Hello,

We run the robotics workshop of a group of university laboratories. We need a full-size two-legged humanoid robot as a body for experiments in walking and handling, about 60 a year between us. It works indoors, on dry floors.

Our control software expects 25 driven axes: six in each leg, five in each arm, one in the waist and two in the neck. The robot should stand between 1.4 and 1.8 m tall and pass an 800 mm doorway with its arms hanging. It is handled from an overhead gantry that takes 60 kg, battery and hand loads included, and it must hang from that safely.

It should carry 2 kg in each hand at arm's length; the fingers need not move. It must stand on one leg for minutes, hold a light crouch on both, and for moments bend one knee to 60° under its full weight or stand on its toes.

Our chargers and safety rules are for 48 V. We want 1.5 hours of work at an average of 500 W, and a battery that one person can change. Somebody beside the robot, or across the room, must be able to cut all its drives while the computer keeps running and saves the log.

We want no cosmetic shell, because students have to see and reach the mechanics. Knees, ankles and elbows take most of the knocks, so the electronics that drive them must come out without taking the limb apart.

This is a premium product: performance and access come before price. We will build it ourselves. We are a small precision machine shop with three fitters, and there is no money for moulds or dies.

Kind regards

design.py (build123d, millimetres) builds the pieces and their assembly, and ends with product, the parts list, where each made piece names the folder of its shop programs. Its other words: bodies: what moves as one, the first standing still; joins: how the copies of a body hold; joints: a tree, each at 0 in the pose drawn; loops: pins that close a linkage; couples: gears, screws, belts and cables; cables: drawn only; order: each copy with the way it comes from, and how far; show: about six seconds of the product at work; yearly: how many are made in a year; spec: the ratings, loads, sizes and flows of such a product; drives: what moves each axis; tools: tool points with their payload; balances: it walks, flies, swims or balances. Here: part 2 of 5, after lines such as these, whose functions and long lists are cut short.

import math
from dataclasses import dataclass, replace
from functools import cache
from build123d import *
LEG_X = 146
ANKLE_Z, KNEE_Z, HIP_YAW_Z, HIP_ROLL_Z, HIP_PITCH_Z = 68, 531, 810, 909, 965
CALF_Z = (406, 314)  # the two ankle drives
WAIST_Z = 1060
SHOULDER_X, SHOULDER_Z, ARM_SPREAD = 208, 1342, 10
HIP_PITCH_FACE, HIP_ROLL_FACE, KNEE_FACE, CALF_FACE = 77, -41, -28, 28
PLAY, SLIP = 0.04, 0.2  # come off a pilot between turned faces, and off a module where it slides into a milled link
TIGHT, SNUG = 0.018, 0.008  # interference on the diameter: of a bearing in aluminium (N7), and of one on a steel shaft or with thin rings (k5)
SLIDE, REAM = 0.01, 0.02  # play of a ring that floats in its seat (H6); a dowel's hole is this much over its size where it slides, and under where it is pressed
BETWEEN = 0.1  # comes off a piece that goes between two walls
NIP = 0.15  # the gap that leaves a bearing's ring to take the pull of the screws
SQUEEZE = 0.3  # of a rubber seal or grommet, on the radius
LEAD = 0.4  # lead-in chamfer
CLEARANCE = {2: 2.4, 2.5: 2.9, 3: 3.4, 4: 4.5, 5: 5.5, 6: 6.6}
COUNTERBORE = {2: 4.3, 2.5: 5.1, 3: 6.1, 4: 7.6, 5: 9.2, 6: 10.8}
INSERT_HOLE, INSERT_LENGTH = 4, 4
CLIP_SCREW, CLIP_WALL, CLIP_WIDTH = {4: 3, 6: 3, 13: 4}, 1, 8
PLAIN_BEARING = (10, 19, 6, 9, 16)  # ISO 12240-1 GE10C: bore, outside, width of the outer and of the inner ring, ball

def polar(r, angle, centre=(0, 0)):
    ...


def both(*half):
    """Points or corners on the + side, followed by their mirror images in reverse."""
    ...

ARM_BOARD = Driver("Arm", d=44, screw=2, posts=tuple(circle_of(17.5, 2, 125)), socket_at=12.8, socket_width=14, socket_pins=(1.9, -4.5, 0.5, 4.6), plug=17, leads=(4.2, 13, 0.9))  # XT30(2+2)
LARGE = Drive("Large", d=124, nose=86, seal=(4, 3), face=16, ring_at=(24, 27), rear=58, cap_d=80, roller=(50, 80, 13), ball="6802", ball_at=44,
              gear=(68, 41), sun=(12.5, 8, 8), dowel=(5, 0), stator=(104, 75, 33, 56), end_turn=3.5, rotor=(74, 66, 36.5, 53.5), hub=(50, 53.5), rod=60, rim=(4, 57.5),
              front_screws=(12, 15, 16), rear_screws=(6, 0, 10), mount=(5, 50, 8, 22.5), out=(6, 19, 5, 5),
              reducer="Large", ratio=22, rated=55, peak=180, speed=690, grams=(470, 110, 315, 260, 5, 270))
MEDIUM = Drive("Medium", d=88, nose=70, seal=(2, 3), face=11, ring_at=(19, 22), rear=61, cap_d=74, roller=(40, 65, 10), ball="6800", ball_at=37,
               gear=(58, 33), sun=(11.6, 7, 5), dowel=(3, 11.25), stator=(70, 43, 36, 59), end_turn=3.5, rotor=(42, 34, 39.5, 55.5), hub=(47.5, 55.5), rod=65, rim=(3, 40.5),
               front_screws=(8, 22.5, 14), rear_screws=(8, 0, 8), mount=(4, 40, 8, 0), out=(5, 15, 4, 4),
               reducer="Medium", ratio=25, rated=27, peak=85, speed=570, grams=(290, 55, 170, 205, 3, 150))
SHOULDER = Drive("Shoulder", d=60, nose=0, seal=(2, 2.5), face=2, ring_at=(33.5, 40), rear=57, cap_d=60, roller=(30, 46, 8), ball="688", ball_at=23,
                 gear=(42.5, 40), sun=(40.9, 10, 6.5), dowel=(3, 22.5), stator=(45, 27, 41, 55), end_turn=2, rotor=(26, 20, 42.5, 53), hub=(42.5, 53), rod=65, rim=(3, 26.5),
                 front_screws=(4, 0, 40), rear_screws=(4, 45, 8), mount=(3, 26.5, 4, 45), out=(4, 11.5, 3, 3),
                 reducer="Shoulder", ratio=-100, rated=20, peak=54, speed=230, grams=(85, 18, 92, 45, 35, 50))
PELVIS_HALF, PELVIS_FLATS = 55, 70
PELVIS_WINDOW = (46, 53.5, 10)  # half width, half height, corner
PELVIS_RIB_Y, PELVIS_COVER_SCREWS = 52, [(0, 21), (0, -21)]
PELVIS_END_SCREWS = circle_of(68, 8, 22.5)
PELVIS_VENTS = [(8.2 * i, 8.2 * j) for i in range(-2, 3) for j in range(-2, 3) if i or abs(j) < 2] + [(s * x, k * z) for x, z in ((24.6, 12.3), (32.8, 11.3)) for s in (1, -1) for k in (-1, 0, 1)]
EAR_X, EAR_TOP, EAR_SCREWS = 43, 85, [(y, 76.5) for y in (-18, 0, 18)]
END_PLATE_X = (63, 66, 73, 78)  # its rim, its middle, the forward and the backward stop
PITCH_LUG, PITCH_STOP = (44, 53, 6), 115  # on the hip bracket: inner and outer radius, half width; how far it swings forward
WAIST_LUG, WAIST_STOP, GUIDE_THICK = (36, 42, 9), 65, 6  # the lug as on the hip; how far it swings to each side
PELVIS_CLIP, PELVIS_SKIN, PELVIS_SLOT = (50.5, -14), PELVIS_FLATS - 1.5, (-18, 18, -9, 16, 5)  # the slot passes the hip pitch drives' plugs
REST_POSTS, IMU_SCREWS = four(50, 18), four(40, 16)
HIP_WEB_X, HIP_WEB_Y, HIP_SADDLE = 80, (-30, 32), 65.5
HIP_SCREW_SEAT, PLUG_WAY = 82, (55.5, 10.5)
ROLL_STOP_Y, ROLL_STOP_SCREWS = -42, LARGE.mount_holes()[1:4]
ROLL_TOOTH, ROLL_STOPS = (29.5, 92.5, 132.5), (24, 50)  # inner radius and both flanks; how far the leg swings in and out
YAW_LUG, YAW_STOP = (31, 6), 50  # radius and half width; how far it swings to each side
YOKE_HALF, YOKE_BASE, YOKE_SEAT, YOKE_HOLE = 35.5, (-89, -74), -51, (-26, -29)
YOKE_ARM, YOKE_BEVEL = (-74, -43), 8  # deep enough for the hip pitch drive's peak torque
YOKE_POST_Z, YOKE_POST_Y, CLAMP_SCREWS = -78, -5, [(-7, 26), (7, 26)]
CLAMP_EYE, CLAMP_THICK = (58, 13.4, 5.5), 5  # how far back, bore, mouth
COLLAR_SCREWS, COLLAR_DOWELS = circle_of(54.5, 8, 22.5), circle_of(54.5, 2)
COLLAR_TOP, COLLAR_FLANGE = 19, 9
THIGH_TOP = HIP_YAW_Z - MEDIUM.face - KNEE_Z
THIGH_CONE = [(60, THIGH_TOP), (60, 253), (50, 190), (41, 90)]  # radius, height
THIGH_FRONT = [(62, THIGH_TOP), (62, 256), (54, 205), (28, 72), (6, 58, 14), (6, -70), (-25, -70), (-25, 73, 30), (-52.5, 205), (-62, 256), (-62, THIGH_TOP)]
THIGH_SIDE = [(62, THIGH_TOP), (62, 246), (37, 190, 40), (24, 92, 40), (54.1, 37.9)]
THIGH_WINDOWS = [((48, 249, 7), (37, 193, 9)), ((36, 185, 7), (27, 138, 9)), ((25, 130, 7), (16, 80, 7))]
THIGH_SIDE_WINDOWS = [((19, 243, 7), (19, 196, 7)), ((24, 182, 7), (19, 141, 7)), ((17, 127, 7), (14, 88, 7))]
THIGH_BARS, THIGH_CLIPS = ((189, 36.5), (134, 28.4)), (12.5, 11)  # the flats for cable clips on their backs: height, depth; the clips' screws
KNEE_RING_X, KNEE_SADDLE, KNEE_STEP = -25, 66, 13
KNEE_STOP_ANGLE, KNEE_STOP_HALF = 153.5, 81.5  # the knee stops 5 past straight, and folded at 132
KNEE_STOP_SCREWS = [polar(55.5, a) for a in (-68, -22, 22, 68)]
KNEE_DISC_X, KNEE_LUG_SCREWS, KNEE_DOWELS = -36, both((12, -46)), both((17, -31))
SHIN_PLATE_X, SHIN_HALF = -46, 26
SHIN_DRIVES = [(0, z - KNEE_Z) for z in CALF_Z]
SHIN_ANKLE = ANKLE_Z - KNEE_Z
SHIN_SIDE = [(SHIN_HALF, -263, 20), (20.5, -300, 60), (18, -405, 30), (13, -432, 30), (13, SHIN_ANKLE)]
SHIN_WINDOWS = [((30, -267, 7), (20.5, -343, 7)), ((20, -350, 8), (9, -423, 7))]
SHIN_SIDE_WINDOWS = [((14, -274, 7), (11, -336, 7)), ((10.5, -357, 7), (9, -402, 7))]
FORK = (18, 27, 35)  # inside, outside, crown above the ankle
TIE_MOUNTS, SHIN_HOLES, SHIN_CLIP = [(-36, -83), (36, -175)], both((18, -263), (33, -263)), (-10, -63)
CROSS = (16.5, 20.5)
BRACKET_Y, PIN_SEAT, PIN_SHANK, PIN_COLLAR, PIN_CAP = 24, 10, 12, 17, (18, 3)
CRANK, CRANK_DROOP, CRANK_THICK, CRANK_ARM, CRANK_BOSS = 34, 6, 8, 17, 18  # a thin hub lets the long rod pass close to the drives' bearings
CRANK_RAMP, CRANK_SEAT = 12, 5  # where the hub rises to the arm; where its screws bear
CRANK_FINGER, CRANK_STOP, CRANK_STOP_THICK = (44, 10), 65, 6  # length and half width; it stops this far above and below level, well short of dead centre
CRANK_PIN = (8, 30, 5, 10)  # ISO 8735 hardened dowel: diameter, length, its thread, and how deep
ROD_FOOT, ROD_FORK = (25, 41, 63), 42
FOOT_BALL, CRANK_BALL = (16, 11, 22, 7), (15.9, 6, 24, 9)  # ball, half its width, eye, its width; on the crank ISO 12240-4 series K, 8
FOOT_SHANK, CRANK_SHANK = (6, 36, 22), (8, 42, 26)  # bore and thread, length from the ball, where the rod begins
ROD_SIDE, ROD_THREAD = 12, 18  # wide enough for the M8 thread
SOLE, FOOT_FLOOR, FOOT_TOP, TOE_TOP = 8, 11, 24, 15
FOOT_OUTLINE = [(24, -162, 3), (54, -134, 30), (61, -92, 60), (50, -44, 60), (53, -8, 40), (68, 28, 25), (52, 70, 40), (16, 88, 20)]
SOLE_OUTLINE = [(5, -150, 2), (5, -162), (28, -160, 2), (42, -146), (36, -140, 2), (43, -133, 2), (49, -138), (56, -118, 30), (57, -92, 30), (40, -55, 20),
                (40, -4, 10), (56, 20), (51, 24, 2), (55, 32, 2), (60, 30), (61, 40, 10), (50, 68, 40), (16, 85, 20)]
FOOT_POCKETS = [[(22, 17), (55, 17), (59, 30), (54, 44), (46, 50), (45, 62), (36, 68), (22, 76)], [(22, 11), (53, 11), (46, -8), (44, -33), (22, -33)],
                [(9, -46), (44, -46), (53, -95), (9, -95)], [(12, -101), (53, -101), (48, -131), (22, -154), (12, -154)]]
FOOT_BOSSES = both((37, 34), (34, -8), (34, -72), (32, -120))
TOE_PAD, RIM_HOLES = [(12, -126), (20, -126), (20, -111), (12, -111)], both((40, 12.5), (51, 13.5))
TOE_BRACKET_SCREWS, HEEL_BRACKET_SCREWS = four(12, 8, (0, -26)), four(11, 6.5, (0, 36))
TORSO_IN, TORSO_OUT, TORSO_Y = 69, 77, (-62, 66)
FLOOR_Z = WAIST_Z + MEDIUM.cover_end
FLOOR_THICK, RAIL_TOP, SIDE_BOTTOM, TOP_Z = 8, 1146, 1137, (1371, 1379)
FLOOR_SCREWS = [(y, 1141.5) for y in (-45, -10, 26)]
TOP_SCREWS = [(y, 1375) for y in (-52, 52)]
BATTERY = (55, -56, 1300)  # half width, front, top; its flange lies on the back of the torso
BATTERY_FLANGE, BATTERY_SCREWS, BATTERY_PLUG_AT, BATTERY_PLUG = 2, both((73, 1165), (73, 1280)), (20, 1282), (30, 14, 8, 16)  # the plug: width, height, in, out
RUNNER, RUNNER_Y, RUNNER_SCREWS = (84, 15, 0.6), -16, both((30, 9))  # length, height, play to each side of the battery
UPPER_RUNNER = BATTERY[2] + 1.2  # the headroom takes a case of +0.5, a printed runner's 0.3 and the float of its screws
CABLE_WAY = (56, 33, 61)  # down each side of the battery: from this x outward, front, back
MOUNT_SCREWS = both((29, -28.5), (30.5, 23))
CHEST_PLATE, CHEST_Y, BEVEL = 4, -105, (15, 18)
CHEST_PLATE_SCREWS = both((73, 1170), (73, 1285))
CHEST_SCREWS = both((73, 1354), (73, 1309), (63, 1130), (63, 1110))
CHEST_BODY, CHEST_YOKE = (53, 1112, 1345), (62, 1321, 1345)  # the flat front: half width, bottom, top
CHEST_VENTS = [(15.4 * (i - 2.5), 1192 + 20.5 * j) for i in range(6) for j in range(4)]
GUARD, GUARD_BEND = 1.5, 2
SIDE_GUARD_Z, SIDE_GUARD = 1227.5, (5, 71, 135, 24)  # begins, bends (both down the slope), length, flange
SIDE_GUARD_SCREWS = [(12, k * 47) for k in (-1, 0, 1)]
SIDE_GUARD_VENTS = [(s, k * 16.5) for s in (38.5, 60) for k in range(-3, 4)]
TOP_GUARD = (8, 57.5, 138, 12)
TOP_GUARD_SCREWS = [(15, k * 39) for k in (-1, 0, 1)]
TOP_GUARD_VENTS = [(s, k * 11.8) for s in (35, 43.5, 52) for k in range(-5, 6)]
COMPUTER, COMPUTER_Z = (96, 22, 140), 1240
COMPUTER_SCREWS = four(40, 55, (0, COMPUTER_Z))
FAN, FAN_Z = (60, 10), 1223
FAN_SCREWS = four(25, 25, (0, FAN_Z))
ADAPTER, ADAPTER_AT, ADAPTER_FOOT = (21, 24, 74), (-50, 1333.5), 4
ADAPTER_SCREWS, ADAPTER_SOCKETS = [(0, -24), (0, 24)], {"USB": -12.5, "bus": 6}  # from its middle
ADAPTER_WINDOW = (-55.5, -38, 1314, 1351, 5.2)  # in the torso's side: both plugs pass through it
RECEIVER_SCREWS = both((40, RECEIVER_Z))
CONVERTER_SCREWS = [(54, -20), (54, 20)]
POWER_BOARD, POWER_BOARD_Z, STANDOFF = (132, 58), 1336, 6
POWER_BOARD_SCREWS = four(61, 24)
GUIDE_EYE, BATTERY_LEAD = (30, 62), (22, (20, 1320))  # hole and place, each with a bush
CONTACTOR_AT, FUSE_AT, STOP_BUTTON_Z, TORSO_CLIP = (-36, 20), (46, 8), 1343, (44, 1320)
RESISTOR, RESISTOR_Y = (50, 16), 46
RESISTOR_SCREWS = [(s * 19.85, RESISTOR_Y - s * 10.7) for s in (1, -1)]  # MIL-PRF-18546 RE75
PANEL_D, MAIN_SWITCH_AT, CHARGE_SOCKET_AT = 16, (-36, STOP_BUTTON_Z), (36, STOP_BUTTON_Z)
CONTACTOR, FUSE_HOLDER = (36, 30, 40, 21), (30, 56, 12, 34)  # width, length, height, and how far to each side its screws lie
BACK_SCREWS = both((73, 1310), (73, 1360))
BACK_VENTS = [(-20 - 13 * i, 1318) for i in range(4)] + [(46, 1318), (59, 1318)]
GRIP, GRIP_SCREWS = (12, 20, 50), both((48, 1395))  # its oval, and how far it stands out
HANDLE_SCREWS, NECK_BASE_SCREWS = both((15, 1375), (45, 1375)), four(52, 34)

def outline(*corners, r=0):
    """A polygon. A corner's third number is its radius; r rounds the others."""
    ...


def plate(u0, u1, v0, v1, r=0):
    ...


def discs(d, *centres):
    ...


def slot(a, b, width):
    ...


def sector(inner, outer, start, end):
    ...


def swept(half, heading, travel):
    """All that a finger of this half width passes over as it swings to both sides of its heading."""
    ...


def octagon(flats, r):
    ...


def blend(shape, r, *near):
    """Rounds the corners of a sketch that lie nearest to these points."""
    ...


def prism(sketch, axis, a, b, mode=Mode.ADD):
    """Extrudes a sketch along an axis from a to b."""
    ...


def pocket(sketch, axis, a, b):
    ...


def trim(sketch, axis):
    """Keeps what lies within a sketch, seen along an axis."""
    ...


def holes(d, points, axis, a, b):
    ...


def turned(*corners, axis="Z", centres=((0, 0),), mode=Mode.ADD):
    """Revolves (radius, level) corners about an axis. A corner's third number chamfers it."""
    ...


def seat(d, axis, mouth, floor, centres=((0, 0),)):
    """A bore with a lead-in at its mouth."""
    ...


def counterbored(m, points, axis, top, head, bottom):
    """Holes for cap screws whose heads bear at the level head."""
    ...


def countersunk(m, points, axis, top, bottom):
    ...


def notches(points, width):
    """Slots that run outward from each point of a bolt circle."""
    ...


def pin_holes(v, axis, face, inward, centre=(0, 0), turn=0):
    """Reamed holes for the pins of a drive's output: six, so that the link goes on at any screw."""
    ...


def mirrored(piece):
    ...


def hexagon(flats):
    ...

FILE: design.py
def spacer(m, flats, height, stud, thread):
    """A hexagonal post with a stud below z = 0 and a tapped hole in its top."""
    with BuildPart() as part:
        prism(hexagon(flats), "Z", 0, height)
        prism(discs(m), "Z", -stud, 0)
        holes(m, [(0, 0)], "Z", height - thread, height)
    return part.part


def cable_bush(hole, length):
    """A rubber grommet, drawn free, its flange on z = 0."""
    r = hole / 2
    with BuildPart() as part:
        turned((r - 1.5, 1.2, 0.5), (r + 1.5, 1.2), (r + 1.5, 0), (r + SQUEEZE, 0), (r + SQUEEZE, -length, 0.5), (r - 1.5, -length))
    return part.part


def make_rest_post():
    with BuildPart() as part:
        turned((0, -6), (2, -6), (2, 0), (4.5, 0), (4.5, 13, 0.6), (0, 13))
    return part.part


def make_lifting_eye():
    with BuildPart() as part:
        turned((0, -13), (4, -13, 0.8), (4, 0), (7, 0), (7, 13), (5, 15), (0, 15))
        with Locations(Location((0, 0, 28), (90, 0, 0))):
            Torus(13.5, 2.7)
    return part.part


def make_tie_mount():
    with BuildPart() as part:
        prism(plate(-5, 5, -6, 6, 1), "Z", 0, 5)
        pocket(plate(-4, 4, 2.5, 5), "Y", -3, 3)
        pocket(plate(-3.5, 3.5, 1, 3), "Y", -6, 6)
        holes(3.4, [(0, 0)], "Z", 0, 1)
    return part.part


def clip_eye(d):
    """Where a P-clip holds its cable: beside its screw, and above its seat."""
    return d / 2 + CLIP_WALL + CLIP_SCREW[d] + 1, d / 2 + CLIP_WALL


def cable_clip(d):
    """The cable runs along x."""
    eye = clip_eye(d)
    with BuildPart() as part:
        prism(discs(d + 2 * CLIP_WALL, eye) + plate(-4, eye[0], 0, 2 * CLIP_WALL) - discs(d, eye), "X", -CLIP_WIDTH / 2, CLIP_WIDTH / 2)
        holes(CLEARANCE[CLIP_SCREW[d]], [(0, 0)], "Z", 0, 2 * CLIP_WALL)
    return part.part


def rod_end(size, shank):
    """The eye lies across X; the shank points along +Z."""
    ball, _, eye, width = size
    with BuildPart() as part:
        prism(discs(eye), "X", -width / 2, width / 2)
        prism(discs(shank[0]), "Z", eye / 2 - 1, shank[1])
        Sphere(ball / 2 + 0.02, rotation=(0, 90, 0), mode=Mode.SUBTRACT)
    return part.part


def rod_ball(size, shank):
    """At the foot it has two long spacers, which let the rod lean as the ankle rolls."""
    ball, half, _, _ = size
    with BuildPart() as part:
        Sphere(ball / 2, rotation=(0, 90, 0))
        prism(discs(shank[0] + 2.5), "X", -half, half)
        prism(discs(2 * ball) - discs(shank[0] + REAM), "X", -half, half, Mode.INTERSECT)
    return part.part


# ---------------------------------------------------------------- pelvis (origin on the hip pitch axis)


def make_pelvis_housing():
    """An eight-sided tube whose bores centre both hip pitch drives, with two ears for the waist column and a rib behind the covers."""
    half_x, half_z, corner = PELVIS_WINDOW
    with BuildPart() as part:
        prism(blend(octagon(PELVIS_FLATS, 20) + plate(-26, 26, 0, EAR_TOP, 5), 8.5, (26, 69), (-26, 69)), "X", -PELVIS_HALF, PELVIS_HALF)
        pocket(plate(-EAR_X, EAR_X, -50, 50), "Z", PELVIS_FLATS, EAR_TOP)
        for s in (1, -1):
            seat(LARGE.d, "X", s * PELVIS_HALF, s * 3)
        holes(86, [(0, 0)], "X", -3, 3)
        for s in (1, -1):  # windows under the waist column
            pocket(plate(s * 7, s * 36, -24, 24, 8.5), "Z", 55, PELVIS_FLATS)
        for s in (1, -1):
            pocket(plate(-half_x, half_x, -half_z, half_z, corner), "Y", s * PELVIS_RIB_Y, s * 80)
            for k in (1, -1):
                pocket(outline(*both((half_x, k * 30), (half_x, k * half_z, corner))), "Y", s * 36, s * 80)
            pocket(plate(-20, 20, -14, 14), "Y", 0, s * 80)
            holes(3, PELVIS_COVER_SCREWS, "Y", s * PELVIS_RIB_Y, s * (PELVIS_RIB_Y - 9))
            holes(4, PELVIS_END_SCREWS, "X", s * PELVIS_HALF, s * (PELVIS_HALF - 11))
            counterbored(5, EAR_SCREWS, "X", s * PELVIS_HALF, s * (PELVIS_HALF - 5.5), s * EAR_X)
        holes(4, REST_POSTS, "Z", -PELVIS_FLATS, -58)
        holes(3, IMU_SCREWS, "Z", -PELVIS_FLATS, -58)
        holes(4, both(PELVIS_CLIP), "Y", PELVIS_FLATS, 63)
    return part.part


def pelvis_cover(vents, cable_slot=False):
    """Lies in the window of the pelvis, 1.5 below its surface, and stands on the rib by two bosses."""
    half_x, half_z, corner = PELVIS_WINDOW
    with BuildPart() as part:
        prism((octagon(PELVIS_SKIN, 18.5) - octagon(PELVIS_FLATS - 4, 16)) & plate(-80, -36.3, -60, 60), "X", -half_x, half_x)
        trim(plate(-half_x + 0.4, half_x - 0.4, -half_z + 0.4, half_z - 0.4, corner), "Y")
        prism(discs(9, *PELVIS_COVER_SCREWS), "Y", 3 - PELVIS_FLATS, -PELVIS_RIB_Y)
        holes(CLEARANCE[3], PELVIS_COVER_SCREWS, "Y", -PELVIS_FLATS, -PELVIS_RIB_Y)
        holes(3.6, vents, "Y", -PELVIS_FLATS, -60)
        if cable_slot:  # its screws hold cable clips too
            pocket(plate(*PELVIS_SLOT), "Y", -PELVIS_FLATS, -60)
        else:
            holes(COUNTERBORE[3], PELVIS_COVER_SCREWS, "Y", -PELVIS_FLATS, -PELVIS_RIB_Y - 11)
    return part.part


def make_pelvis_front_cover():
    return pelvis_cover(PELVIS_VENTS)


def make_pelvis_rear_cover():
    return pelvis_cover([p for p in PELVIS_VENTS if abs(p[0]) > 20], cable_slot=True)


@cache
def make_pelvis_end_plate():
    """Closes the pelvis over the left hip pitch drive. The hip bracket's lug swings from the crescent on top to the block in front."""
    rim, middle, block, stop = END_PLATE_X
    inner, outer, half = PITCH_LUG
    face = HIP_PITCH_FACE - LARGE.face
    under = [p for p in LARGE.mount_holes() if p[1] > 40]
    with BuildPart() as part:
        prism(octagon(PELVIS_FLATS - 2, 12), "X", PELVIS_HALF, rim)
        prism(discs(114), "X", rim, middle)
        prism(sector(inner, 57, 44, 136), "X", middle, stop)
        prism(sector(inner, outer + 1, 212, 250) - swept(half, 0, PITCH_STOP), "X", middle, block)
        seat(LARGE.d + 0.5, "X", PELVIS_HALF, face)
        seat(LARGE.nose, "X", face, middle)
        countersunk(5, [p for p in LARGE.mount_holes() if p not in under], "X", middle, face)
        counterbored(5, under, "X", stop, middle, face)
        holes(CLEARANCE[4], PELVIS_END_SCREWS, "X", PELVIS_HALF, rim)
    return part.part


def make_right_pelvis_end_plate():
    return mirrored(make_pelvis_end_plate())


def make_waist_column():
    """Slides between the ears of the pelvis and carries the output of the waist drive. The lug in front swings in the cable guide's gap."""
    top, base, half = WAIST_Z - HIP_PITCH_Z, PELVIS_FLATS + 12, EAR_X - BETWEEN / 2
    inner, outer, width = WAIST_LUG
    lug = plate(-width, width, -outer, -inner)
    with BuildPart() as part:
        prism(plate(-half, half, -outer, outer, 3), "Z", PELVIS_FLATS, base)
        prism(discs(80) + outline(*both((width, -outer), polar(40, -57))), "Z", base, base + 2.5)
        turned((0, base), (20, base), (20, top, LEAD), (0, top))
        prism(lug, "Z", base, top + MEDIUM.face - 0.5)
        counterbored(5, MEDIUM.output_holes(), "Z", PELVIS_FLATS, base - 2, top)
        pin_holes(MEDIUM, "Z", top, -5)
        holes(3, [(0, top - 6)], "Y", -outer, -inner)
        for s in (1, -1):
            holes(5, EAR_SCREWS, "X", s * half, s * (EAR_X - 13))
    return part.part


def guide_screws():
    return MEDIUM.mount_holes()[:5]


def make_waist_cable_guide():
    """An open ring under the waist drive: its ends stop the waist, and its eye leads the leg harness round the joint"""
    eye, y = GUIDE_EYE
    with BuildPart() as part:
        prism(blend(discs(MEDIUM.d + 2) + plate(-20, 20, 0, y + 20, 16), 4, (20, 40), (-20, 40)) - swept(WAIST_LUG[2], 270, WAIST_STOP), "Z", 0, GUIDE_THICK)
        holes(MEDIUM.nose + 0.4, [(0, 0)], "Z", 0, GUIDE_THICK)
        holes(eye, [(0, y)], "Z", 0, GUIDE_THICK)
        holes(CLEARANCE[4], guide_screws(), "Z", 0, GUIDE_THICK)
    return part.part


def make_inertial_unit():
    with BuildPart() as part:
        prism(plate(-44, 44, -21, 21, 4), "Z", -2, 0)
        prism(plate(-35, 35, -21, 21, 3), "Z", -8, -2)
        holes(CLEARANCE[3], IMU_SCREWS, "Z", -2, 0)
        for s in (1, -1):  # its two sockets in front, and the slit under them
            pocket(plate(s * 12, s * 24, -5, -1.5), "Y", -21, -16)
        pocket(plate(-13, 13, -7.3, -6.3), "Y", -21, -19)
    return part.part


# ---------------------------------------------------------------- hip (origin where the roll and yaw axes cross)


@cache
def make_left_hip_bracket():
    """From the hip pitch output to a saddle round the roll drive, which is screwed to the ring at its back."""
    web, face, pitch = HIP_WEB_X - LEG_X, HIP_PITCH_FACE - LEG_X, (0, HIP_PITCH_Z - HIP_ROLL_Z)
    (front, back), (inner, outer, half) = HIP_WEB_Y, PITCH_LUG
    ring = HIP_ROLL_FACE + LARGE.cover_end
    frame = outline((web, 86), (web + 10, 86), polar(HIP_SADDLE, 71), (0, 0), polar(HIP_SADDLE, 172), (web, 20))
    with BuildPart() as part:
        prism(frame + sector(30, HIP_SADDLE, 55, 222) - discs(LARGE.d + 0.1), "Y", front, ring)
        prism(blend(frame + sector(30, HIP_SADDLE, 55, 222) + discs(LARGE.d + 0.1), 2.2, polar(62, 55), polar(62, 222)) - discs(100), "Y", ring, back)
        pocket(outline((-60, 82, 5.5), (-18, 68, 4.2), (-44, 56, 30), (-60, 43, 6.5)), "Y", front, back)
        pocket(plate(-60, 70, -22, ring, 6.5), "Z", 30, 90)
        pocket(plate(-PLUG_WAY[0], PLUG_WAY[0], -PLUG_WAY[1], PLUG_WAY[1], 4.2), "Y", ring, back)  # room to draw both plugs
        prism(discs(LARGE.flange_d, pitch), "X", face, web)
        prism(plate(back - 1, outer, pitch[1] - 10, pitch[1] + 10), "X", web, web + 6)
        prism(plate(back, outer, pitch[1] - 10, pitch[1] + 10), "X", web, web + 10)
        prism(plate(inner, outer, pitch[1] - half, pitch[1] + half, 1), "X", END_PLATE_X[1] + 1 - LEG_X, web)  # the stop lug
        counterbored(6, LARGE.output_holes(pitch), "X", -45, HIP_SCREW_SEAT - LEG_X, face)
        pin_holes(LARGE, "X", face, 5, pitch)
        holes(CLEARANCE[4], LARGE.rear_mount_holes(), "Y", ring, back)
    return part.part


def make_right_hip_bracket():
    return mirrored(make_left_hip_bracket())


@cache
def make_left_roll_stop():
    """The crescent round the roll drive's nose. Its tooth reaches in behind the yoke, between the two ends of a ring there."""
    face, nose = HIP_ROLL_FACE + LARGE.face, HIP_ROLL_FACE + LARGE.seal[0]
    (inner, *flanks), bore = ROLL_TOOTH, LARGE.nose / 2
    crescent = (discs(122) - discs(2 * bore)) & outline((70, 35), (70, 70), (-70, 70), (-70, -42), (-44, -42), (-37, 0), (0, 35))
    with BuildPart() as part:
        prism(blend(crescent + sector(inner, bore + 1, *flanks), 4.2, *(polar(bore, a) for a in flanks)), "Y", ROLL_STOP_Y, nose - 0.3)
        prism(crescent, "Y", nose - 0.3, face)
        for notch in notches([p for p in LARGE.front_holes if p[0] < 45 and p[1] > -20 and (p[0] < 0 or p[1] > 35)], 8.6):
            pocket(notch, "Y", ROLL_STOP_Y, face)
        counterbored(5, ROLL_STOP_SCREWS, "Y", ROLL_STOP_Y, ROLL_STOP_Y + 8, face)
    return part.part


def make_right_roll_stop():
    return mirrored(make_left_roll_stop())


@cache
def make_left_hip_yoke():
    """Hangs from the roll output and reaches back under the drive to the yaw output."""
    (front, back), (bottom, top), half = YOKE_ARM, YOKE_BASE, YOKE_HALF
    yaw, hub, (reach, width) = HIP_YAW_Z - HIP_ROLL_Z, LARGE.flange_d / 2, YAW_LUG
    ends = (ROLL_TOOTH[2] + ROLL_STOPS[0], ROLL_TOOTH[1] - ROLL_STOPS[1] + 360)
    with BuildPart() as part:
        prism(outline((front, 40), (back, 40), (back, top, 6.5), (half, top), (half, bottom), (front + 9, bottom), (front, bottom + 8)), "X", -half, half)
        trim(discs(2 * half) + plate(-half, half, bottom, 0), "Y")
        trim(outline(*both((15, front), (half, front + YOKE_BEVEL), (half, half, 30))), "Z")
        prism(blend(discs(2 * hub) + sector(hub - 1, half, *ends), 2.2, *(polar(hub, a) for a in ends)), "Y", back, HIP_ROLL_FACE)
        prism(sector(hub + 0.3, half, *ends), "Y", HIP_ROLL_FACE, HIP_ROLL_FACE + LARGE.seal[0] - 0.5)  # the roll stop's ring
        prism(blend(discs(MEDIUM.flange_d) + plate(-width, width, 0, reach), 2.2, (width, 21), (-width, 21)), "Z", yaw, bottom)
        pocket(outline((-17, -37, 4.2), (27, -24, 4.2), (27, -73, 4.2)), "Y", front, back + 7)
        pocket(outline((-26, -38, 5), (25, top + 0.5, 4.2), (-26, top + 0.5, 4.2)), "Y", front, back + 7)
        holes(50, [(0, 0)], "Y", front, YOKE_SEAT)
        holes(CLEARANCE[6], LARGE.output_holes(), "Y", YOKE_SEAT, HIP_ROLL_FACE)
        prism(discs(24), "Y", YOKE_SEAT - 5, YOKE_SEAT)
        pin_holes(LARGE, "Y", HIP_ROLL_FACE, -10)
        counterbored(3, [YOKE_HOLE], "Y", front, front + YOKE_BEVEL - 1, front + YOKE_BEVEL + 3)
        counterbored(5, MEDIUM.output_holes(), "Z", top, bottom + 5, yaw)
        pin_holes(MEDIUM, "Z", yaw, 5)
        holes(3, CLAMP_SCREWS, "Z", top, top - 9)
        for s in (1, -1):
            holes(4, [(YOKE_POST_Y, YOKE_POST_Z)], "X", s * half, s * (half - 9))
    return part.part


def make_right_hip_yoke():
    return mirrored(make_left_hip_yoke())


def make_cable_clamp():
    """A bridge on the yoke that reaches back to an eye; the leg's three cables are pressed in through its mouth, one by one."""
    (eye, bore, mouth), bridge = CLAMP_EYE, CLAMP_SCREWS[0][1]
    with BuildPart() as part:
        prism(plate(-10.5, 10.5, bridge - 4, eye) + discs(21, (0, eye)) - plate(-mouth / 2, mouth / 2, eye, eye + 20), "Z", 0, CLAMP_THICK)
        pocket(plate(-3.5, 3.5, -2, 3, 1.5), "Y", 0, eye - 11)
        turned((0, 0), (bore / 2 + 1.2, 0), (bore / 2, 1.2), (bore / 2, CLAMP_THICK - 1.2), (bore / 2 + 1.2, CLAMP_THICK), (0, CLAMP_THICK), centres=[(0, eye)], mode=Mode.SUBTRACT)
        countersunk(3, CLAMP_SCREWS, "Z", CLAMP_THICK, 0)
    return part.part


def make_yaw_collar():
    """Joins the hip yaw drive's face to the top of the thigh. The yoke's lug swings in the notch of its lip."""
    bore, lip = MEDIUM.nose / 2, MEDIUM.face - MEDIUM.seal[0] + 1
    way = discs(MEDIUM.nose - 1) & swept(YAW_LUG[1], 90, YAW_STOP)
    with BuildPart() as part:
        turned((bore, 0, LEAD), (60, 0, LEAD), (60, COLLAR_FLANGE, LEAD), (48, COLLAR_FLANGE), (48, COLLAR_TOP, 0.8), (25, COLLAR_TOP, LEAD), (25, lip), (bore, lip))
        pocket(blend(way, 3.2, *(polar(bore, 90 + s * (YAW_STOP + 10)) for s in (1, -1))), "Z", lip, COLLAR_TOP)
        for notch in notches(COLLAR_SCREWS, 9):
            pocket(notch, "Z", 4, COLLAR_FLANGE)
        holes(CLEARANCE[4], COLLAR_SCREWS, "Z", 0, 4)
        holes(4 + REAM, COLLAR_DOWELS, "Z", 0, COLLAR_FLANGE)
        counterbored(4, MEDIUM.mount_holes(), "Z", COLLAR_TOP, 9, 0)
    return part.part


# ---------------------------------------------------------------- thigh and shin (origin on the knee axis)


@cache
def make_left_thigh():
    """An open cone round the yaw drive, which narrows to a ring and a saddle for the knee drive."""
    face, ((upper, upper_flat), (lower, lower_flat)) = KNEE_FACE + LARGE.face, THIGH_BARS
    side = outline(*both(*THIGH_SIDE, (0.01, 0))) + (discs(2 * KNEE_SADDLE) & plate(-70, 70, KNEE_STEP, 70)) + discs(LARGE.d)
    with BuildPart() as part:
        turned((0, THIGH_TOP), *THIGH_CONE, (0, THIGH_CONE[-1][1]))
        prism(plate(-40, 40, -70, 70), "Z", -70, THIGH_CONE[-1][1])
        trim(blend(side, 3.2, (60.6, KNEE_STEP), (-60.6, KNEE_STEP)), "X")
        trim(outline(*THIGH_FRONT), "Y")
        seat(LARGE.d + 0.5, "X", 40, face)
        pocket(plate(-70, 70, -70, KNEE_STEP), "X", face, 40)
        seat(LARGE.nose, "X", face, KNEE_RING_X)
        seat(MEDIUM.d + 2, "Z", THIGH_TOP, THIGH_TOP - 58)
        for window in THIGH_WINDOWS:
            pocket(outline(*both(*window)), "Y", -70, 70)
        for window in THIGH_SIDE_WINDOWS:
            pocket(outline(*both(*window)), "X", -70, 70)
        holes(56, [(0, 0)], "Z", 183, 195)
        holes(4, COLLAR_SCREWS, "Z", THIGH_TOP, THIGH_TOP - 11)
        holes(4 - REAM, COLLAR_DOWELS, "Z", THIGH_TOP, THIGH_TOP - 6)
        counterbored(5, LARGE.mount_holes(), "X", KNEE_RING_X, face - 5, face)
        holes(4, knee_stop_screws(), "X", KNEE_RING_X, KNEE_RING_X + 11)
        holes(3, [(-11, lower), (-4, lower)], "Y", -40, -22)
        for z, flat in THIGH_BARS:
            pocket(slot(*both((19, z)), 13), "Y", 50, flat)
        holes(4, [(THIGH_CLIPS[0], upper)], "Y", upper_flat, 20)
        holes(3, both((THIGH_CLIPS[1], lower)), "Y", lower_flat, lower_flat - 8)
    return part.part


def make_right_thigh():
    return mirrored(make_left_thigh())


def knee_stop_screws():
    return [polar(math.hypot(*p), KNEE_STOP_ANGLE + math.degrees(math.atan2(p[1], p[0]))) for p in KNEE_STOP_SCREWS]


def make_knee_stop():
    with BuildPart() as part:
        prism(sector(47, 61, -KNEE_STOP_HALF, KNEE_STOP_HALF), "Z", 0, 10)
        for notch in notches(KNEE_STOP_SCREWS, 8.6):
            pocket(notch, "Z", 10, 5)
        holes(CLEARANCE[4], KNEE_STOP_SCREWS, "Z", 5, 0)
    return part.part


def knee_screws(through_shin):
    return [p for p in LARGE.output_holes(turn=30) if (p[1] < 1) == through_shin]


def make_knee_disc():
    """Lies between the knee's output and the shin; its lug runs between the ends of the knee stop."""
    with BuildPart() as part:
        prism(blend(discs(90) + sector(30, 56, 240, 300), 3.2, polar(45, 240), polar(45, 300)), "X", KNEE_DISC_X, KNEE_RING_X - 0.5)
        seat(LARGE.flange_d + SLIP, "X", KNEE_RING_X - 0.5, KNEE_FACE)
        countersunk(6, knee_screws(False), "X", KNEE_DISC_X, KNEE_FACE)
        holes(CLEARANCE[6], knee_screws(True), "X", KNEE_DISC_X, KNEE_FACE)
        holes(6, KNEE_LUG_SCREWS, "X", KNEE_DISC_X, KNEE_RING_X)
        holes(6 - REAM, KNEE_DOWELS, "X", KNEE_DISC_X, KNEE_DISC_X + 8)
        pin_holes(LARGE, "X", KNEE_FACE, -8, turn=30)
        holes(16.5, [polar(36, a) for a in (0, 45, 90, 135, 180)], "X", KNEE_DISC_X, KNEE_RING_X)
    return part.part


def calf_screws(k, under_stop):
    """An ankle drive's screws: the five that hold the crank's stop too, or the three on the crank's side."""
    return [p for p in MEDIUM.mount_holes(SHIN_DRIVES[k]) if (p[0] * (1, -1)[k] < 1) == under_stop]

@cache
def make_left_shin():
    """A figure of eight for the two ankle drives above an open, tapering frame that ends in the ankle fork."""
    upper, lower = SHIN_DRIVES
    inside, outside, crown = FORK
    plate_x, wall = SHIN_PLATE_X, CALF_FACE - MEDIUM.face
    frame = outline((plate_x, 8), (KNEE_DISC_X, 8), (KNEE_DISC_X, -75, 12), (0, -75), (0, upper[1]), (-plate_x, upper[1]), (-plate_x, lower[1]), (44, lower[1]), (21, -415, 20),
                    (outside, -430, 20), (outside, SHIN_ANKLE - 14), (-outside, SHIN_ANKLE - 14), (-outside, -430, 20), (-21, -415, 20), (-44, lower[1]), (plate_x, lower[1]))
    joints = [(s * 46, z) for s in (1, -1) for z in (upper[1] - 19.6, lower[1] + 19.6)] + [(-46, upper[1] + 19.6), (40, lower[1] - 30), (-40, lower[1] - 30)]
    with BuildPart() as part:
        prism(blend(frame + discs(100, *SHIN_DRIVES), 12, *joints), "Y", -SHIN_HALF, SHIN_HALF)
        trim(outline(*both((SHIN_HALF, 8, 5), *SHIN_SIDE)) + discs(26, (0, SHIN_ANKLE)), "X")
        for window in SHIN_WINDOWS:
            pocket(outline(*both(*window)), "Y", -SHIN_HALF, SHIN_HALF)
        for window in SHIN_SIDE_WINDOWS:
            pocket(outline(*both(*window)), "X", -50, 50)
        for _, z in SHIN_DRIVES:  # to cool the drives
            pocket(plate(-14, 10, z - 22, z + 22, 7), "X", -60, 60)
        holes(16, both((35, (upper[1] + lower[1]) / 2)), "Y", SHIN_HALF, 10 - SHIN_HALF)
        pocket(plate(-inside - BETWEEN / 2, inside + BETWEEN / 2, SHIN_ANKLE - 30, SHIN_ANKLE + crown, 9), "Y", -SHIN_HALF, SHIN_HALF)
        seat(MEDIUM.d + 0.5, "Y", -SHIN_HALF, wall, SHIN_DRIVES)
        seat(MEDIUM.nose, "Y", wall, SHIN_HALF, SHIN_DRIVES)
        for k in (0, 1):
            counterbored(4, calf_screws(k, False), "Y", SHIN_HALF, wall + 4.5, wall)
            holes(CLEARANCE[4], calf_screws(k, True), "Y", SHIN_HALF, wall)
        counterbored(6, knee_screws(True) + KNEE_LUG_SCREWS, "X", plate_x, plate_x + 5, KNEE_DISC_X)
        holes(6 + REAM, KNEE_DOWELS, "X", plate_x, KNEE_DISC_X)
        holes(3, TIE_MOUNTS + [(-TIE_MOUNTS[1][0], TIE_MOUNTS[1][1])], "Y", -SHIN_HALF, 8 - SHIN_HALF)
        holes(3, [SHIN_CLIP], "X", plate_x, KNEE_DISC_X)  # for a cable clip
        holes(2.5, SHIN_HOLES, "Y", -SHIN_HALF, 7 - SHIN_HALF)
        holes(PLAIN_BEARING[0] + REAM, [(0, SHIN_ANKLE)], "X", -outside, outside)
        for s in (1, -1):
            holes(PIN_CAP[0] + SLIP, [(0, SHIN_ANKLE)], "X", s * outside, s * (outside - PIN_CAP[1]))
    return part.part


def make_right_shin():
    return mirrored(make_left_shin())


# ---------------------------------------------------------------- ankle and foot (z from the floor)


def pin_seat(side, face):
    """For a roll pin and its cap, in the toe bracket (-1) or the heel bracket (1)."""
    holes(PIN_SHANK, [(0, ANKLE_Z)], "Y", side * BRACKET_Y, side * (BRACKET_Y + PIN_SEAT))
    holes(PIN_CAP[0] + SLIP, [(0, ANKLE_Z)], "Y", side * (BRACKET_Y + PIN_SEAT), face)


def ball_face(axis):
    """How far from the ankle's centre the outer face of a bearing's ball lies."""
    _, _, ring, width, _ = PLAIN_BEARING
    return CROSS["XY".index(axis)] + (width - ring) / 2


def make_ankle_pin():
    """Pressed into a bracket from inside, and drawn on to its collar by the cap; its end carries the ball of a roll bearing."""
    bore, _, _, width, _ = PLAIN_BEARING
    shank, collar, journal = PIN_SHANK / 2 + 0.015, BRACKET_Y + PIN_SEAT - ball_face("Y"), (bore + TIGHT) / 2
    with BuildPart() as part:
        turned((0, NIP), (shank, NIP, LEAD), (shank, PIN_SEAT), (PIN_COLLAR / 2, PIN_SEAT), (PIN_COLLAR / 2, collar, 0.3), (journal, collar), (journal, collar + width, LEAD), (0, collar + width))
        holes(5, [(0, 0)], "Z", 0, 12)
    return part.part


def make_ankle_shaft():
    """The pitch axis. With its cap it clamps the fork's cheeks, both balls and the spacer between them."""
    (head, thick), r = PIN_CAP, (PLAIN_BEARING[0] - SLIDE) / 2
    end = 2 * FORK[1] - thick - NIP
    with BuildPart() as part:
        turned((0, 0), (head / 2, 0, 0.3), (head / 2, thick), (r, thick), (r, end, 1), (0, end))
        holes(5, [(0, 0)], "Z", end, end - 12)
    return part.part


def make_ankle_spacer():
    bore, _, _, width, _ = PLAIN_BEARING
    half = ball_face("X") - width
    with BuildPart() as part:
        turned((bore / 2 + 0.1, -half), (7.2, -half), (7.2, half), (bore / 2 + 0.1, half))
    return part.part


def make_ankle_cap():
    d, thick = PIN_CAP
    with BuildPart() as part:
        turned((0, 0), (d / 2, 0), (d / 2, thick, 0.3), (0, thick))
        countersunk(5, [(0, 0)], "Z", thick, 0)
    return part.part


def make_ankle_cross():
    half_x, half_y = CROSS
    _, outside, width, ball_width, ball = PLAIN_BEARING
    with BuildPart() as part:
        prism(outline(*both((half_x, 12), (half_x - 3, 15.5))[:2], (3 - half_x, 15.5), (-half_x, 12), (-half_x, -12), (3 - half_x, -15.5), (half_x - 3, -15.5), (half_x, -12)), "Y", -half_y, half_y)
        for axis, half in zip("XY", CROSS):
            for s in (1, -1):
                seat(outside - TIGHT, axis, s * half, s * (half - width))
        holes(ball, [(0, 0)], "X", -half_x, half_x)
        for s in (1, -1):
            holes(ball, [(0, 0)], "Y", s * half_y, s * (half_y - ball_width))
        holes(3, [(-11.5, 10.5), (11.5, 10.5)], "Y", -half_y, 7 - half_y)
    return part.part


def bracket_outline(half):
    return outline(*both((19.5, FOOT_TOP), (19.5, 32), (half, 40, 12), (half, ANKLE_Z)))


def make_toe_bracket():
    face, back = -BRACKET_Y - PIN_SEAT - PIN_CAP[1], -12
    with BuildPart() as part:
        prism(bracket_outline(12) + discs(24, (0, ANKLE_Z)), "Y", face - 7, back)
        trim(outline((face - 7, FOOT_TOP), (face - 7, 32), (face, 40, 8), (face, 90), (-BRACKET_Y, 90), (-BRACKET_Y, 32, 3.2), (back, 32), (back, FOOT_TOP)), "X")
        pin_seat(-1, face)
        holes(5, TOE_BRACKET_SCREWS, "Z", FOOT_TOP, FOOT_TOP + 10)
    return part.part


def make_heel_bracket():
    """The rear post of the roll axis, with a fork on each side for a rod end."""
    x, y, z = ROD_FOOT
    inner, outer, back = x - FOOT_BALL[1] - BETWEEN / 2, x + FOOT_BALL[1] + BETWEEN / 2, y + 8.5
    arms = outline(*both((inner - 1, 37.8), (inner, 37.8), (inner, 42, 4.1), (ROD_FORK, 42, 9), (ROD_FORK, z + 9), (outer, z + 9), (outer, 50, 4.2), (inner, 50, 4.2), (inner, 56)))
    post = outline(*both((19.5, FOOT_TOP), (19.5, 30), (inner, 36, 4.2), (inner, ANKLE_Z + 4, 3), (6, ANKLE_Z + 11.5, 6)))
    with BuildPart() as part:
        prism(arms, "Y", y - 8.5, back)
        trim(discs(17, (y, z)) + plate(y - 8.5, back, 30, z), "X")
        prism(post, "Y", BRACKET_Y, back)
        pin_seat(1, back)
        holes(FOOT_SHANK[0] + REAM, [(y, z)], "X", -ROD_FORK, ROD_FORK)
        holes(5, HEEL_BRACKET_SCREWS, "Z", FOOT_TOP, FOOT_TOP + 10)
    return part.part


def make_ankle_crank():
    """Its face on the drive's output is z = 0. Its arm points along +x, swells to hold the pin over its whole thickness, and ends in a finger for the stop"""
    hub, (length, half) = MEDIUM.flange_d / 2, CRANK_FINGER
    touch = math.degrees(math.acos((hub - half) / (CRANK - 2)))
    arm = outline(polar(hub, touch), (CRANK - 1, half, 8.5), (length, half, 1), (length, -half, 1), (CRANK - 1, -half, 8.5), polar(hub, -touch))
    with BuildPart() as part:
        prism(discs(2 * hub) + arm, "Z", 0, CRANK_ARM)
        pocket(outline((-30, CRANK_THICK), (CRANK_RAMP, CRANK_THICK, 8.5), polar(20, 45, (CRANK_RAMP, CRANK_THICK)), (-30, 30)), "Y", -30, 30)
        prism(discs(CRANK_PIN[0] + 4, (CRANK, 0)), "Z", CRANK_ARM, CRANK_BOSS)
        holes(10, MEDIUM.output_holes(), "Z", CRANK_ARM, CRANK_SEAT)
        holes(CLEARANCE[5], MEDIUM.output_holes(), "Z", CRANK_SEAT, 0)
        pin_holes(MEDIUM, "Z", 0, 5)
        holes(CRANK_PIN[0] - REAM, [(CRANK, 0)], "Z", CRANK_BOSS, 0)
    return part.part


def make_crank_stop():
    """An open ring round an ankle drive's output; the crank's finger swings between its ends"""
    with BuildPart() as part:
        prism(discs(MEDIUM.d + 2) - discs(MEDIUM.nose + 0.4) - swept(CRANK_FINGER[1], 0, CRANK_STOP), "Z", 0, CRANK_STOP_THICK)
        holes(CLEARANCE[4], MEDIUM.mount_holes()[2:7], "Z", 0, CRANK_STOP_THICK)
    return part.part


def rod_ends(k):
    """The ball centres of the long (0) and the short (1) rod: on the foot, and on the crank."""
    s = (1, -1)[k]
    x, z = polar(CRANK, -CRANK_DROOP)
    return Vector(s * ROD_FOOT[0], *ROD_FOOT[1:]), Vector(s * x, CALF_FACE + CRANK_BOSS + CRANK_BALL[1], CALF_Z[k] + z)


def rod_length(k):
    foot, crank = rod_ends(k)
    return round((crank - foot).length - FOOT_SHANK[2] - CRANK_SHANK[2])


def ankle_rod(k):
    length = rod_length(k)
    with BuildPart() as part:
        prism(plate(-ROD_SIDE / 2, ROD_SIDE / 2, -ROD_SIDE / 2, ROD_SIDE / 2), "Z", 0, length)
        holes(FOOT_SHANK[0], [(0, 0)], "Z", 0, ROD_THREAD)
        holes(CRANK_SHANK[0], [(0, 0)], "Z", length, length - ROD_THREAD)
    return part.part


def make_long_ankle_rod():
    return ankle_rod(0)


def make_short_ankle_rod():
    return ankle_rod(1)


def make_foot():
    """A waisted tray with ribs, and bosses for a shoe."""
    with BuildPart() as part:
        prism(outline(*both(*FOOT_OUTLINE)), "Z", SOLE, FOOT_TOP)
        *others, toe = FOOT_POCKETS
        for corners, floor in (*((p, FOOT_FLOOR) for p in others), (toe + TOE_PAD, FOOT_FLOOR), (toe, FOOT_FLOOR + 3)):
            for s in (1, -1):
                pocket(outline(*[(s * x, y) for x, y in corners], r=3.3), "Z", floor, FOOT_TOP)
        pocket(slot((0, -106), (0, -148), 9), "Z", FOOT_FLOOR, FOOT_TOP)
        pocket(plate(-14, 14, 56, 80, 4), "Z", FOOT_FLOOR, FOOT_TOP)
        pocket(plate(-12, 12, -9, 21, 4), "Z", FOOT_FLOOR, FOOT_TOP)
        prism(discs(9, *FOOT_BOSSES), "Z", FOOT_FLOOR, FOOT_FLOOR + 7)
        pocket(outline((-170, TOE_TOP - 1), (-80, FOOT_TOP), (-80, 30), (-170, 30)), "X", -70, 70)
        holes(4, FOOT_BOSSES, "Z", SOLE, FOOT_TOP)
        for (x, z), floor in zip(RIM_HOLES, (-143, -131, -131, -143)):
            holes(2.2, [(x, z)], "Y", -170, floor)
        counterbored(5, TOE_BRACKET_SCREWS + HEEL_BRACKET_SCREWS, "Z", SOLE, FOOT_TOP - 9, FOOT_TOP)
    return part.part


def make_sole():
    with BuildPart() as part:
        prism(outline(*both(*SOLE_OUTLINE)) - plate(-24, 24, -75, 15, 12), "Z", 0, SOLE)  # open under the arch
    return part.part


# ---------------------------------------------------------------- torso (z from the floor)


def make_torso_floor():
    """Sits on the back of the waist drive. The harness is laid into the notches in its sides."""
    (front, back), top, (way, *notch) = TORSO_Y, FLOOR_Z + FLOOR_THICK, CABLE_WAY
    with BuildPart() as part:
        prism(outline(*both((TORSO_IN, FLOOR_Z), (TORSO_IN, RAIL_TOP), (TORSO_IN - 10, RAIL_TOP), (TORSO_IN - 10, top))), "Y", front, back)
        pocket(discs(MEDIUM.cap_d + 0.2) + plate(-9.5, 9.5, -46, 58, 4), "Z", FLOOR_Z, top)
        holes(CLEARANCE[3], MEDIUM.rear_mount_holes() + both(*CONVERTER_SCREWS), "Z", FLOOR_Z, top)
        holes(4, [p for p in CHEST_SCREWS if FLOOR_Z < p[1] < top], "Y", front, front + 8.5)
        for s in (1, -1):
            pocket(plate(s * way, s * (TORSO_IN + 10), *notch, 4.2), "Z", FLOOR_Z, RAIL_TOP)
            pocket(outline((s * 20, -54), (s * 54, -54), (s * 54, -28), (s * 40, -28), r=4.2), "Z", FLOOR_Z, top)
            pocket(plate(s * 18, s * 48, 45, 60, 4.2), "Z", FLOOR_Z, top)
            holes(4, FLOOR_SCREWS, "X", s * TORSO_IN, s * (TORSO_IN - 10))
    return part.part


def runner_screws():
    return [(RUNNER_Y + y, z) for y, up in RUNNER_SCREWS for z in (RAIL_TOP + up, UPPER_RUNNER - up)]


def make_battery_runner():
    """One of the four corners that the battery slides in, led in at both ends; x runs outward, z from the battery's edge"""
    (length, height, play), rail = RUNNER, TORSO_IN - 10 - SLIP
    wall = BATTERY[0] + play
    with BuildPart() as part:
        prism(outline((wall, 0), (wall - 8, 0), (wall - 8, -5), (rail, -5), (rail, 0), (TORSO_IN, 0), (TORSO_IN, height), (wall, height)), "Y", -length / 2, length / 2)
        for s in (1, -1):
            pocket(outline((wall, s * (length / 2 - 6)), (wall + 2, s * length / 2), (wall, s * length / 2)), "Z", 0, height)
            pocket(outline((s * (length / 2 - 6), 0), (s * length / 2, -2), (s * length / 2, 0)), "X", 0, wall - 0.5)
            holes(INSERT_HOLE + 1, RUNNER_SCREWS, "X", TORSO_IN, TORSO_IN - 10)
    return part.part


def adapter_screws():
    return [(ADAPTER_AT[0] + y, ADAPTER_AT[1] + z) for y, z in ADAPTER_SCREWS]


def make_torso_side():
    """Serves on both sides; x runs from its inner face to its outer."""
    (front, back), thick = TORSO_Y, TORSO_OUT - TORSO_IN
    with BuildPart() as part:
        prism(plate(front, back, SIDE_BOTTOM, TOP_Z[1]), "X", 0, thick)
        for z0, z1 in ((1163, 1219), (1227, 1283)):
            pocket(plate(front + 14, back - 14, z0, z1, 10), "X", 0, thick)
        pocket(discs(SHOULDER.d + 1, (0, SHOULDER_Z)) + slot((0, SHOULDER_Z), (48, SHOULDER_Z), ARM_BOARD.plug_width + 2), "X", 0, thick)  # the drive, its plug and the arm's harness
        holes(3, [TORSO_CLIP], "X", 0, thick)
        holes(CLEARANCE[5], [(y, SHOULDER_Z + z) for y, z in MOUNT_SCREWS], "X", 0, thick)
        holes(CLEARANCE[4], FLOOR_SCREWS + TOP_SCREWS + runner_screws(), "X", 0, thick)
        holes(CLEARANCE[3], adapter_screws(), "X", 0, thick)
        pocket(plate(*ADAPTER_WINDOW), "X", 0, thick)
        holes(4, [(thick / 2, z) for x, z in CHEST_PLATE_SCREWS + CHEST_SCREWS if x > TORSO_IN], "Y", front, front + 8.5)
        holes(3, [(thick / 2, z) for x, z in BACK_SCREWS if x > 0], "Y", back, back - 9)
        holes(4, [(thick / 2, z) for x, z in BATTERY_SCREWS if x > 0], "Y", back, back - 11)
    return part.part


def switchgear_screws(size, at=(0, 0)):
    return [(at[0], at[1] + s * size[3]) for s in (1, -1)]


def make_torso_top():
    (front, back), (bottom, top), half = TORSO_Y, TOP_Z, TORSO_IN - BETWEEN / 2
    with BuildPart() as part:
        prism(plate(-half, half, front, back, 3), "Z", bottom, top)
        pocket(plate(-20, 20, -30, 30, 10), "Z", bottom, top)
        holes(4, NECK_BASE_SCREWS + switchgear_screws(CONTACTOR, CONTACTOR_AT) + switchgear_screws(FUSE_HOLDER, FUSE_AT), "Z", bottom, top)
        pocket(plate(-46, -27, -42, -9, 8.5), "Z", bottom, top)
        holes(3, RESISTOR_SCREWS, "Z", bottom, top)
        holes(4, HANDLE_SCREWS, "Y", back, back - 11)
        for s in (1, -1):
            holes(4, TOP_SCREWS, "X", s * half, s * (TORSO_IN - 11))
    return part.part


def power_board_screws():
    return [(x, POWER_BOARD_Z + z) for x, z in POWER_BOARD_SCREWS]


def make_chest_plate():
    """Braces the torso's front, and carries the computer and the stop receiver before it and the power board behind."""
    back = TORSO_Y[0]
    with BuildPart() as part:
        prism(outline(*both((68, 1097, 2), (68, 1125), (TORSO_OUT, SIDE_BOTTOM), (TORSO_OUT, 1366, 2))), "Y", back - CHEST_PLATE, back)
        pocket(plate(-34, 34, 1180, 1300, 8), "Y", back - CHEST_PLATE, back)
        pocket(plate(-30, 30, 1318, 1345, 6), "Y", back - CHEST_PLATE, back)
        pocket(plate(-30, 30, 1108, 1166, 6), "Y", back - CHEST_PLATE, back)
        holes(CLEARANCE[4], CHEST_PLATE_SCREWS + [p for p in CHEST_SCREWS if p[1] > FLOOR_Z], "Y", back - CHEST_PLATE, back)
        holes(4, [p for p in CHEST_SCREWS if p[1] < FLOOR_Z], "Y", back - CHEST_PLATE, back)
        holes(CLEARANCE[3], COMPUTER_SCREWS, "Y", back - CHEST_PLATE, back)
        holes(3, power_board_screws() + RECEIVER_SCREWS, "Y", back - CHEST_PLATE, back)
    return part.part


def bevelled_box(half, bottom, top, inset, back):
    """A flat front with bevels all round, and straight walls behind them."""
    run, depth = BEVEL
    spread = inset * math.hypot(run, depth) / depth
    front = plate(-half + spread - inset * run / depth, half - spread + inset * run / depth, bottom + spread - inset * run / depth, top - spread + inset * run / depth)
    base = plate(-half - run + spread, half + run - spread, bottom - run + spread, top + run - spread)
    with BuildPart() as part:
        loft([Pos(0, CHEST_Y + inset, 0) * (Plane.XZ * front), Pos(0, CHEST_Y + depth, 0) * (Plane.XZ * base)], ruled=True)
        prism(base, "Y", CHEST_Y + depth, back)
    return part.part


def slope_frame(top):
    """On the chest cover's side or top bevel: x runs down the slope from the flat front, y along the edge, z outward."""
    run, depth = BEVEL
    if top:
        return Plane((0, CHEST_Y, CHEST_BODY[2]), x_dir=(0, depth, run), z_dir=(0, -run, depth)).location
    return Plane((CHEST_BODY[0], CHEST_Y, SIDE_GUARD_Z), x_dir=(run, depth, 0), z_dir=(depth, -run, 0)).location


def guard_seats():
    side = [slope_frame(False) * Pos(*p) for p in SIDE_GUARD_SCREWS]
    return side + [flipped(place) for place in side] + [slope_frame(True) * Pos(*p) for p in TOP_GUARD_SCREWS]


def make_chest_cover():
    back = TORSO_Y[0] - CHEST_PLATE
    with BuildPart() as part:
        for size in (CHEST_BODY, CHEST_YOKE):
            add(bevelled_box(*size, 0, back))
        for size in (CHEST_BODY, CHEST_YOKE):
            add(bevelled_box(*size, 2.5, back + 1), mode=Mode.SUBTRACT)
        for x, z in CHEST_SCREWS:
            edge = (CHEST_YOKE if z > 1300 else CHEST_BODY)[0] + BEVEL[0]
            prism(plate(math.copysign(abs(x) - 6, x), math.copysign(edge + 1.5, x), z - 5.5, z + 5.5, 2), "Y", CHEST_Y + BEVEL[1], back)
        counterbored(4, CHEST_SCREWS, "Y", CHEST_Y, CHEST_Y + BEVEL[1], back)
        holes(10.5, CHEST_VENTS, "Y", CHEST_Y, CHEST_Y + 3)
        with Locations(*guard_seats()):
            with Locations((0, 0, -1)):
                Cylinder(4.5, 6, align=(Align.CENTER, Align.CENTER, Align.MAX))
            Cylinder(INSERT_HOLE / 2, 8, align=(Align.CENTER, Align.CENTER, Align.MAX), mode=Mode.SUBTRACT)
    return part.part


def guard_angle():
    """Each guard bends from the bevel's slope to the line of the torso's depth."""
    return math.degrees(math.atan2(*BEVEL))


def guard(size, screws, vents, vent_d, corner=0):
    start, bend, length, flange = size
    angle, centre = guard_angle(), (bend, -GUARD_BEND)
    knee = Pos(*centre) * (sector(GUARD_BEND, GUARD_BEND + GUARD, 90 - angle, 90) + Rot(0, 0, -angle) * plate(0, flange, GUARD_BEND, GUARD_BEND + GUARD))
    with BuildPart() as part:
        prism(plate(start, bend, 0, GUARD) + knee, "Y", -length / 2, length / 2)
        for s in (1, -1) if corner else ():
            pocket(outline((start, s * length / 2), (start + 1.5 * corner, s * length / 2), (start, s * (length / 2 - corner))), "Z", 0, GUARD)
        holes(CLEARANCE[3], screws, "Z", 0, GUARD)
        holes(vent_d, vents, "Z", 0, GUARD)
    return part.part


def make_side_guard():
    return guard(SIDE_GUARD, SIDE_GUARD_SCREWS, SIDE_GUARD_VENTS, 10)


def make_top_guard():
    return guard(TOP_GUARD, TOP_GUARD_SCREWS, TOP_GUARD_VENTS, 5.5, corner=9)


def make_back_cover():
    """Above the battery, with vents, and holes for its leads, the stop button, the main switch and the charge socket"""
    back = TORSO_Y[1]
    with BuildPart() as part:
        prism(plate(-TORSO_OUT, TORSO_OUT, BATTERY[2] + 3, 1366, 3), "Y", back, back + GUARD)
        holes(CLEARANCE[3], BACK_SCREWS, "Y", back, back + GUARD)
        holes(10.5, BACK_VENTS, "Y", back, back + GUARD)
        holes(BATTERY_LEAD[0], [BATTERY_LEAD[1]], "Y", back, back + GUARD)
        holes(22.3, [(0, STOP_BUTTON_Z)], "Y", back, back + GUARD)  # IEC 60947-5-1
        holes(PANEL_D + 0.2, [MAIN_SWITCH_AT, CHARGE_SOCKET_AT], "Y", back, back + GUARD)
    return part.part


def make_carrying_handle():
    back = TORSO_Y[1]
    with BuildPart() as part:
        prism(outline(*both((54, 1368, 2), (54, 1424, 2), (28, 1437, 4))) - plate(-36, 36, 1400, 1427, 9), "Y", back, back + 6)
        holes(CLEARANCE[4], HANDLE_SCREWS, "Y", back, back + 6)
        holes(CLEARANCE[5], GRIP_SCREWS, "Y", back, back + 6)
    return part.part


def bow(half, thick, height, out):
    """A bow handle with rounded edges, whose legs stand on y = 0."""
    outer = outline(*both((half + thick / 2, -height), (half + thick / 2, out, thick + 4)))
    with BuildPart() as part:
        prism(outer - outline(*both((half - thick / 2, -height), (half - thick / 2, out - thick, 4))), "Z", -height / 2, height / 2)
        fillet(part.edges().filter_by(Plane.XY).filter_by(lambda edge: edge.center().Y > 1 - height), 0.3 * thick)
        pocket(plate(-2 * half, 2 * half, -height, 0), "Z", -height, height)
    return part.part


def make_handle_grip():
    with BuildPart() as part:
        add(bow(GRIP_SCREWS[0][0], *GRIP))
        holes(5, [(x, 0) for x, _ in GRIP_SCREWS], "Y", 0, 12)
    return part.part


def battery_plug_section(play=0):
    width, height, _, _ = BATTERY_PLUG
    return Pos(*BATTERY_PLUG_AT) * outline(*both((width / 2 + play, -height / 2 - play), (width / 2 + play, height / 2 - 4 + play), (width / 2 - 4 + play, height / 2 + play)))


def make_battery():
    """Its flange stops on the torso's sides and is screwed there; it is drawn out backward by its handle"""
    (half, front, top), back = BATTERY, TORSO_Y[1]
    with BuildPart() as part:
        prism(plate(-half, half, RAIL_TOP, top), "Y", front, back)
        chamfer(part.edges().group_by(Axis.Y)[0], 3)
        prism(plate(-TORSO_OUT, TORSO_OUT, SIDE_BOTTOM, top + 2, 3), "Y", back, back + BATTERY_FLANGE)
        with Locations((0, back + BATTERY_FLANGE, (RAIL_TOP + top) / 2)):
            add(bow(48, 8, 14, 38))
        pocket(battery_plug_section(), "Y", back + BATTERY_FLANGE - BATTERY_PLUG[2], back + BATTERY_FLANGE)
        for x, z in BATTERY_SCREWS:  # slots, so that it rests on the lower runners
            pocket(slot((x, z - 0.75), (x, z + 0.75), CLEARANCE[4]), "Y", back, back + BATTERY_FLANGE)
    return part.part


def make_battery_plug():
    face = TORSO_Y[1] + BATTERY_FLANGE
    with BuildPart() as part:
        prism(battery_plug_section(), "Y", face - BATTERY_PLUG[2], face)
        prism(battery_plug_section(1), "Y", face, face + BATTERY_PLUG[3])
    return part.part


def make_brake_resistor():
    """Hangs under the torso's top, which takes its heat."""
    length, side = RESISTOR
    with BuildPart() as part:
        prism(plate(RESISTOR_Y - side / 2, RESISTOR_Y + side / 2, -side, 0, 1), "X", -length / 2, length / 2)
        for x, y in RESISTOR_SCREWS:
            prism(slot((x, RESISTOR_Y), (x, y), 8), "Z", -2.5, 0)
        counterbored(3, RESISTOR_SCREWS, "Z", -side, -2.5, 0)
    return part.part


def make_computer():
    (width, depth, height), back = COMPUTER, TORSO_Y[0] - CHEST_PLATE
    with BuildPart() as part:
        prism(plate(-width / 2, width / 2, COMPUTER_Z - height / 2, COMPUTER_Z + height / 2, 4), "Y", back - depth, back)
        for k in range(-3, 4):
            pocket(plate(6 * k - 1.8, 6 * k + 1.8, COMPUTER_Z - height, COMPUTER_Z + height), "Y", back - depth, back - depth + 8)
        holes(3, COMPUTER_SCREWS, "Y", back, back - 8)
        holes(3, FAN_SCREWS, "Y", back - depth, back - depth + 8)
    return part.part


def make_fan():
    side, depth = FAN
    with BuildPart() as part:
        prism(plate(-side / 2, side / 2, -side / 2, side / 2, 4) - discs(side - 3), "Y", -depth, 0)
        prism(discs(24), "Y", -depth, 0)
        for k in range(7):
            prism(sector(11, side / 2 - 1, k * 360 / 7, k * 360 / 7 + 24), "Y", -7, -3)
        counterbored(3, [(x, z - FAN_Z) for x, z in FAN_SCREWS], "Y", -depth, 3 - depth, 0)
    return part.part


def flat_section(size, at=(0, 0), turn=0):
    """A plug's section, its width along x."""
    width, thick, _ = size
    return Pos(*at) * Rot(0, 0, turn) * plate(-width / 2, width / 2, -thick / 2, thick / 2, thick / 4)
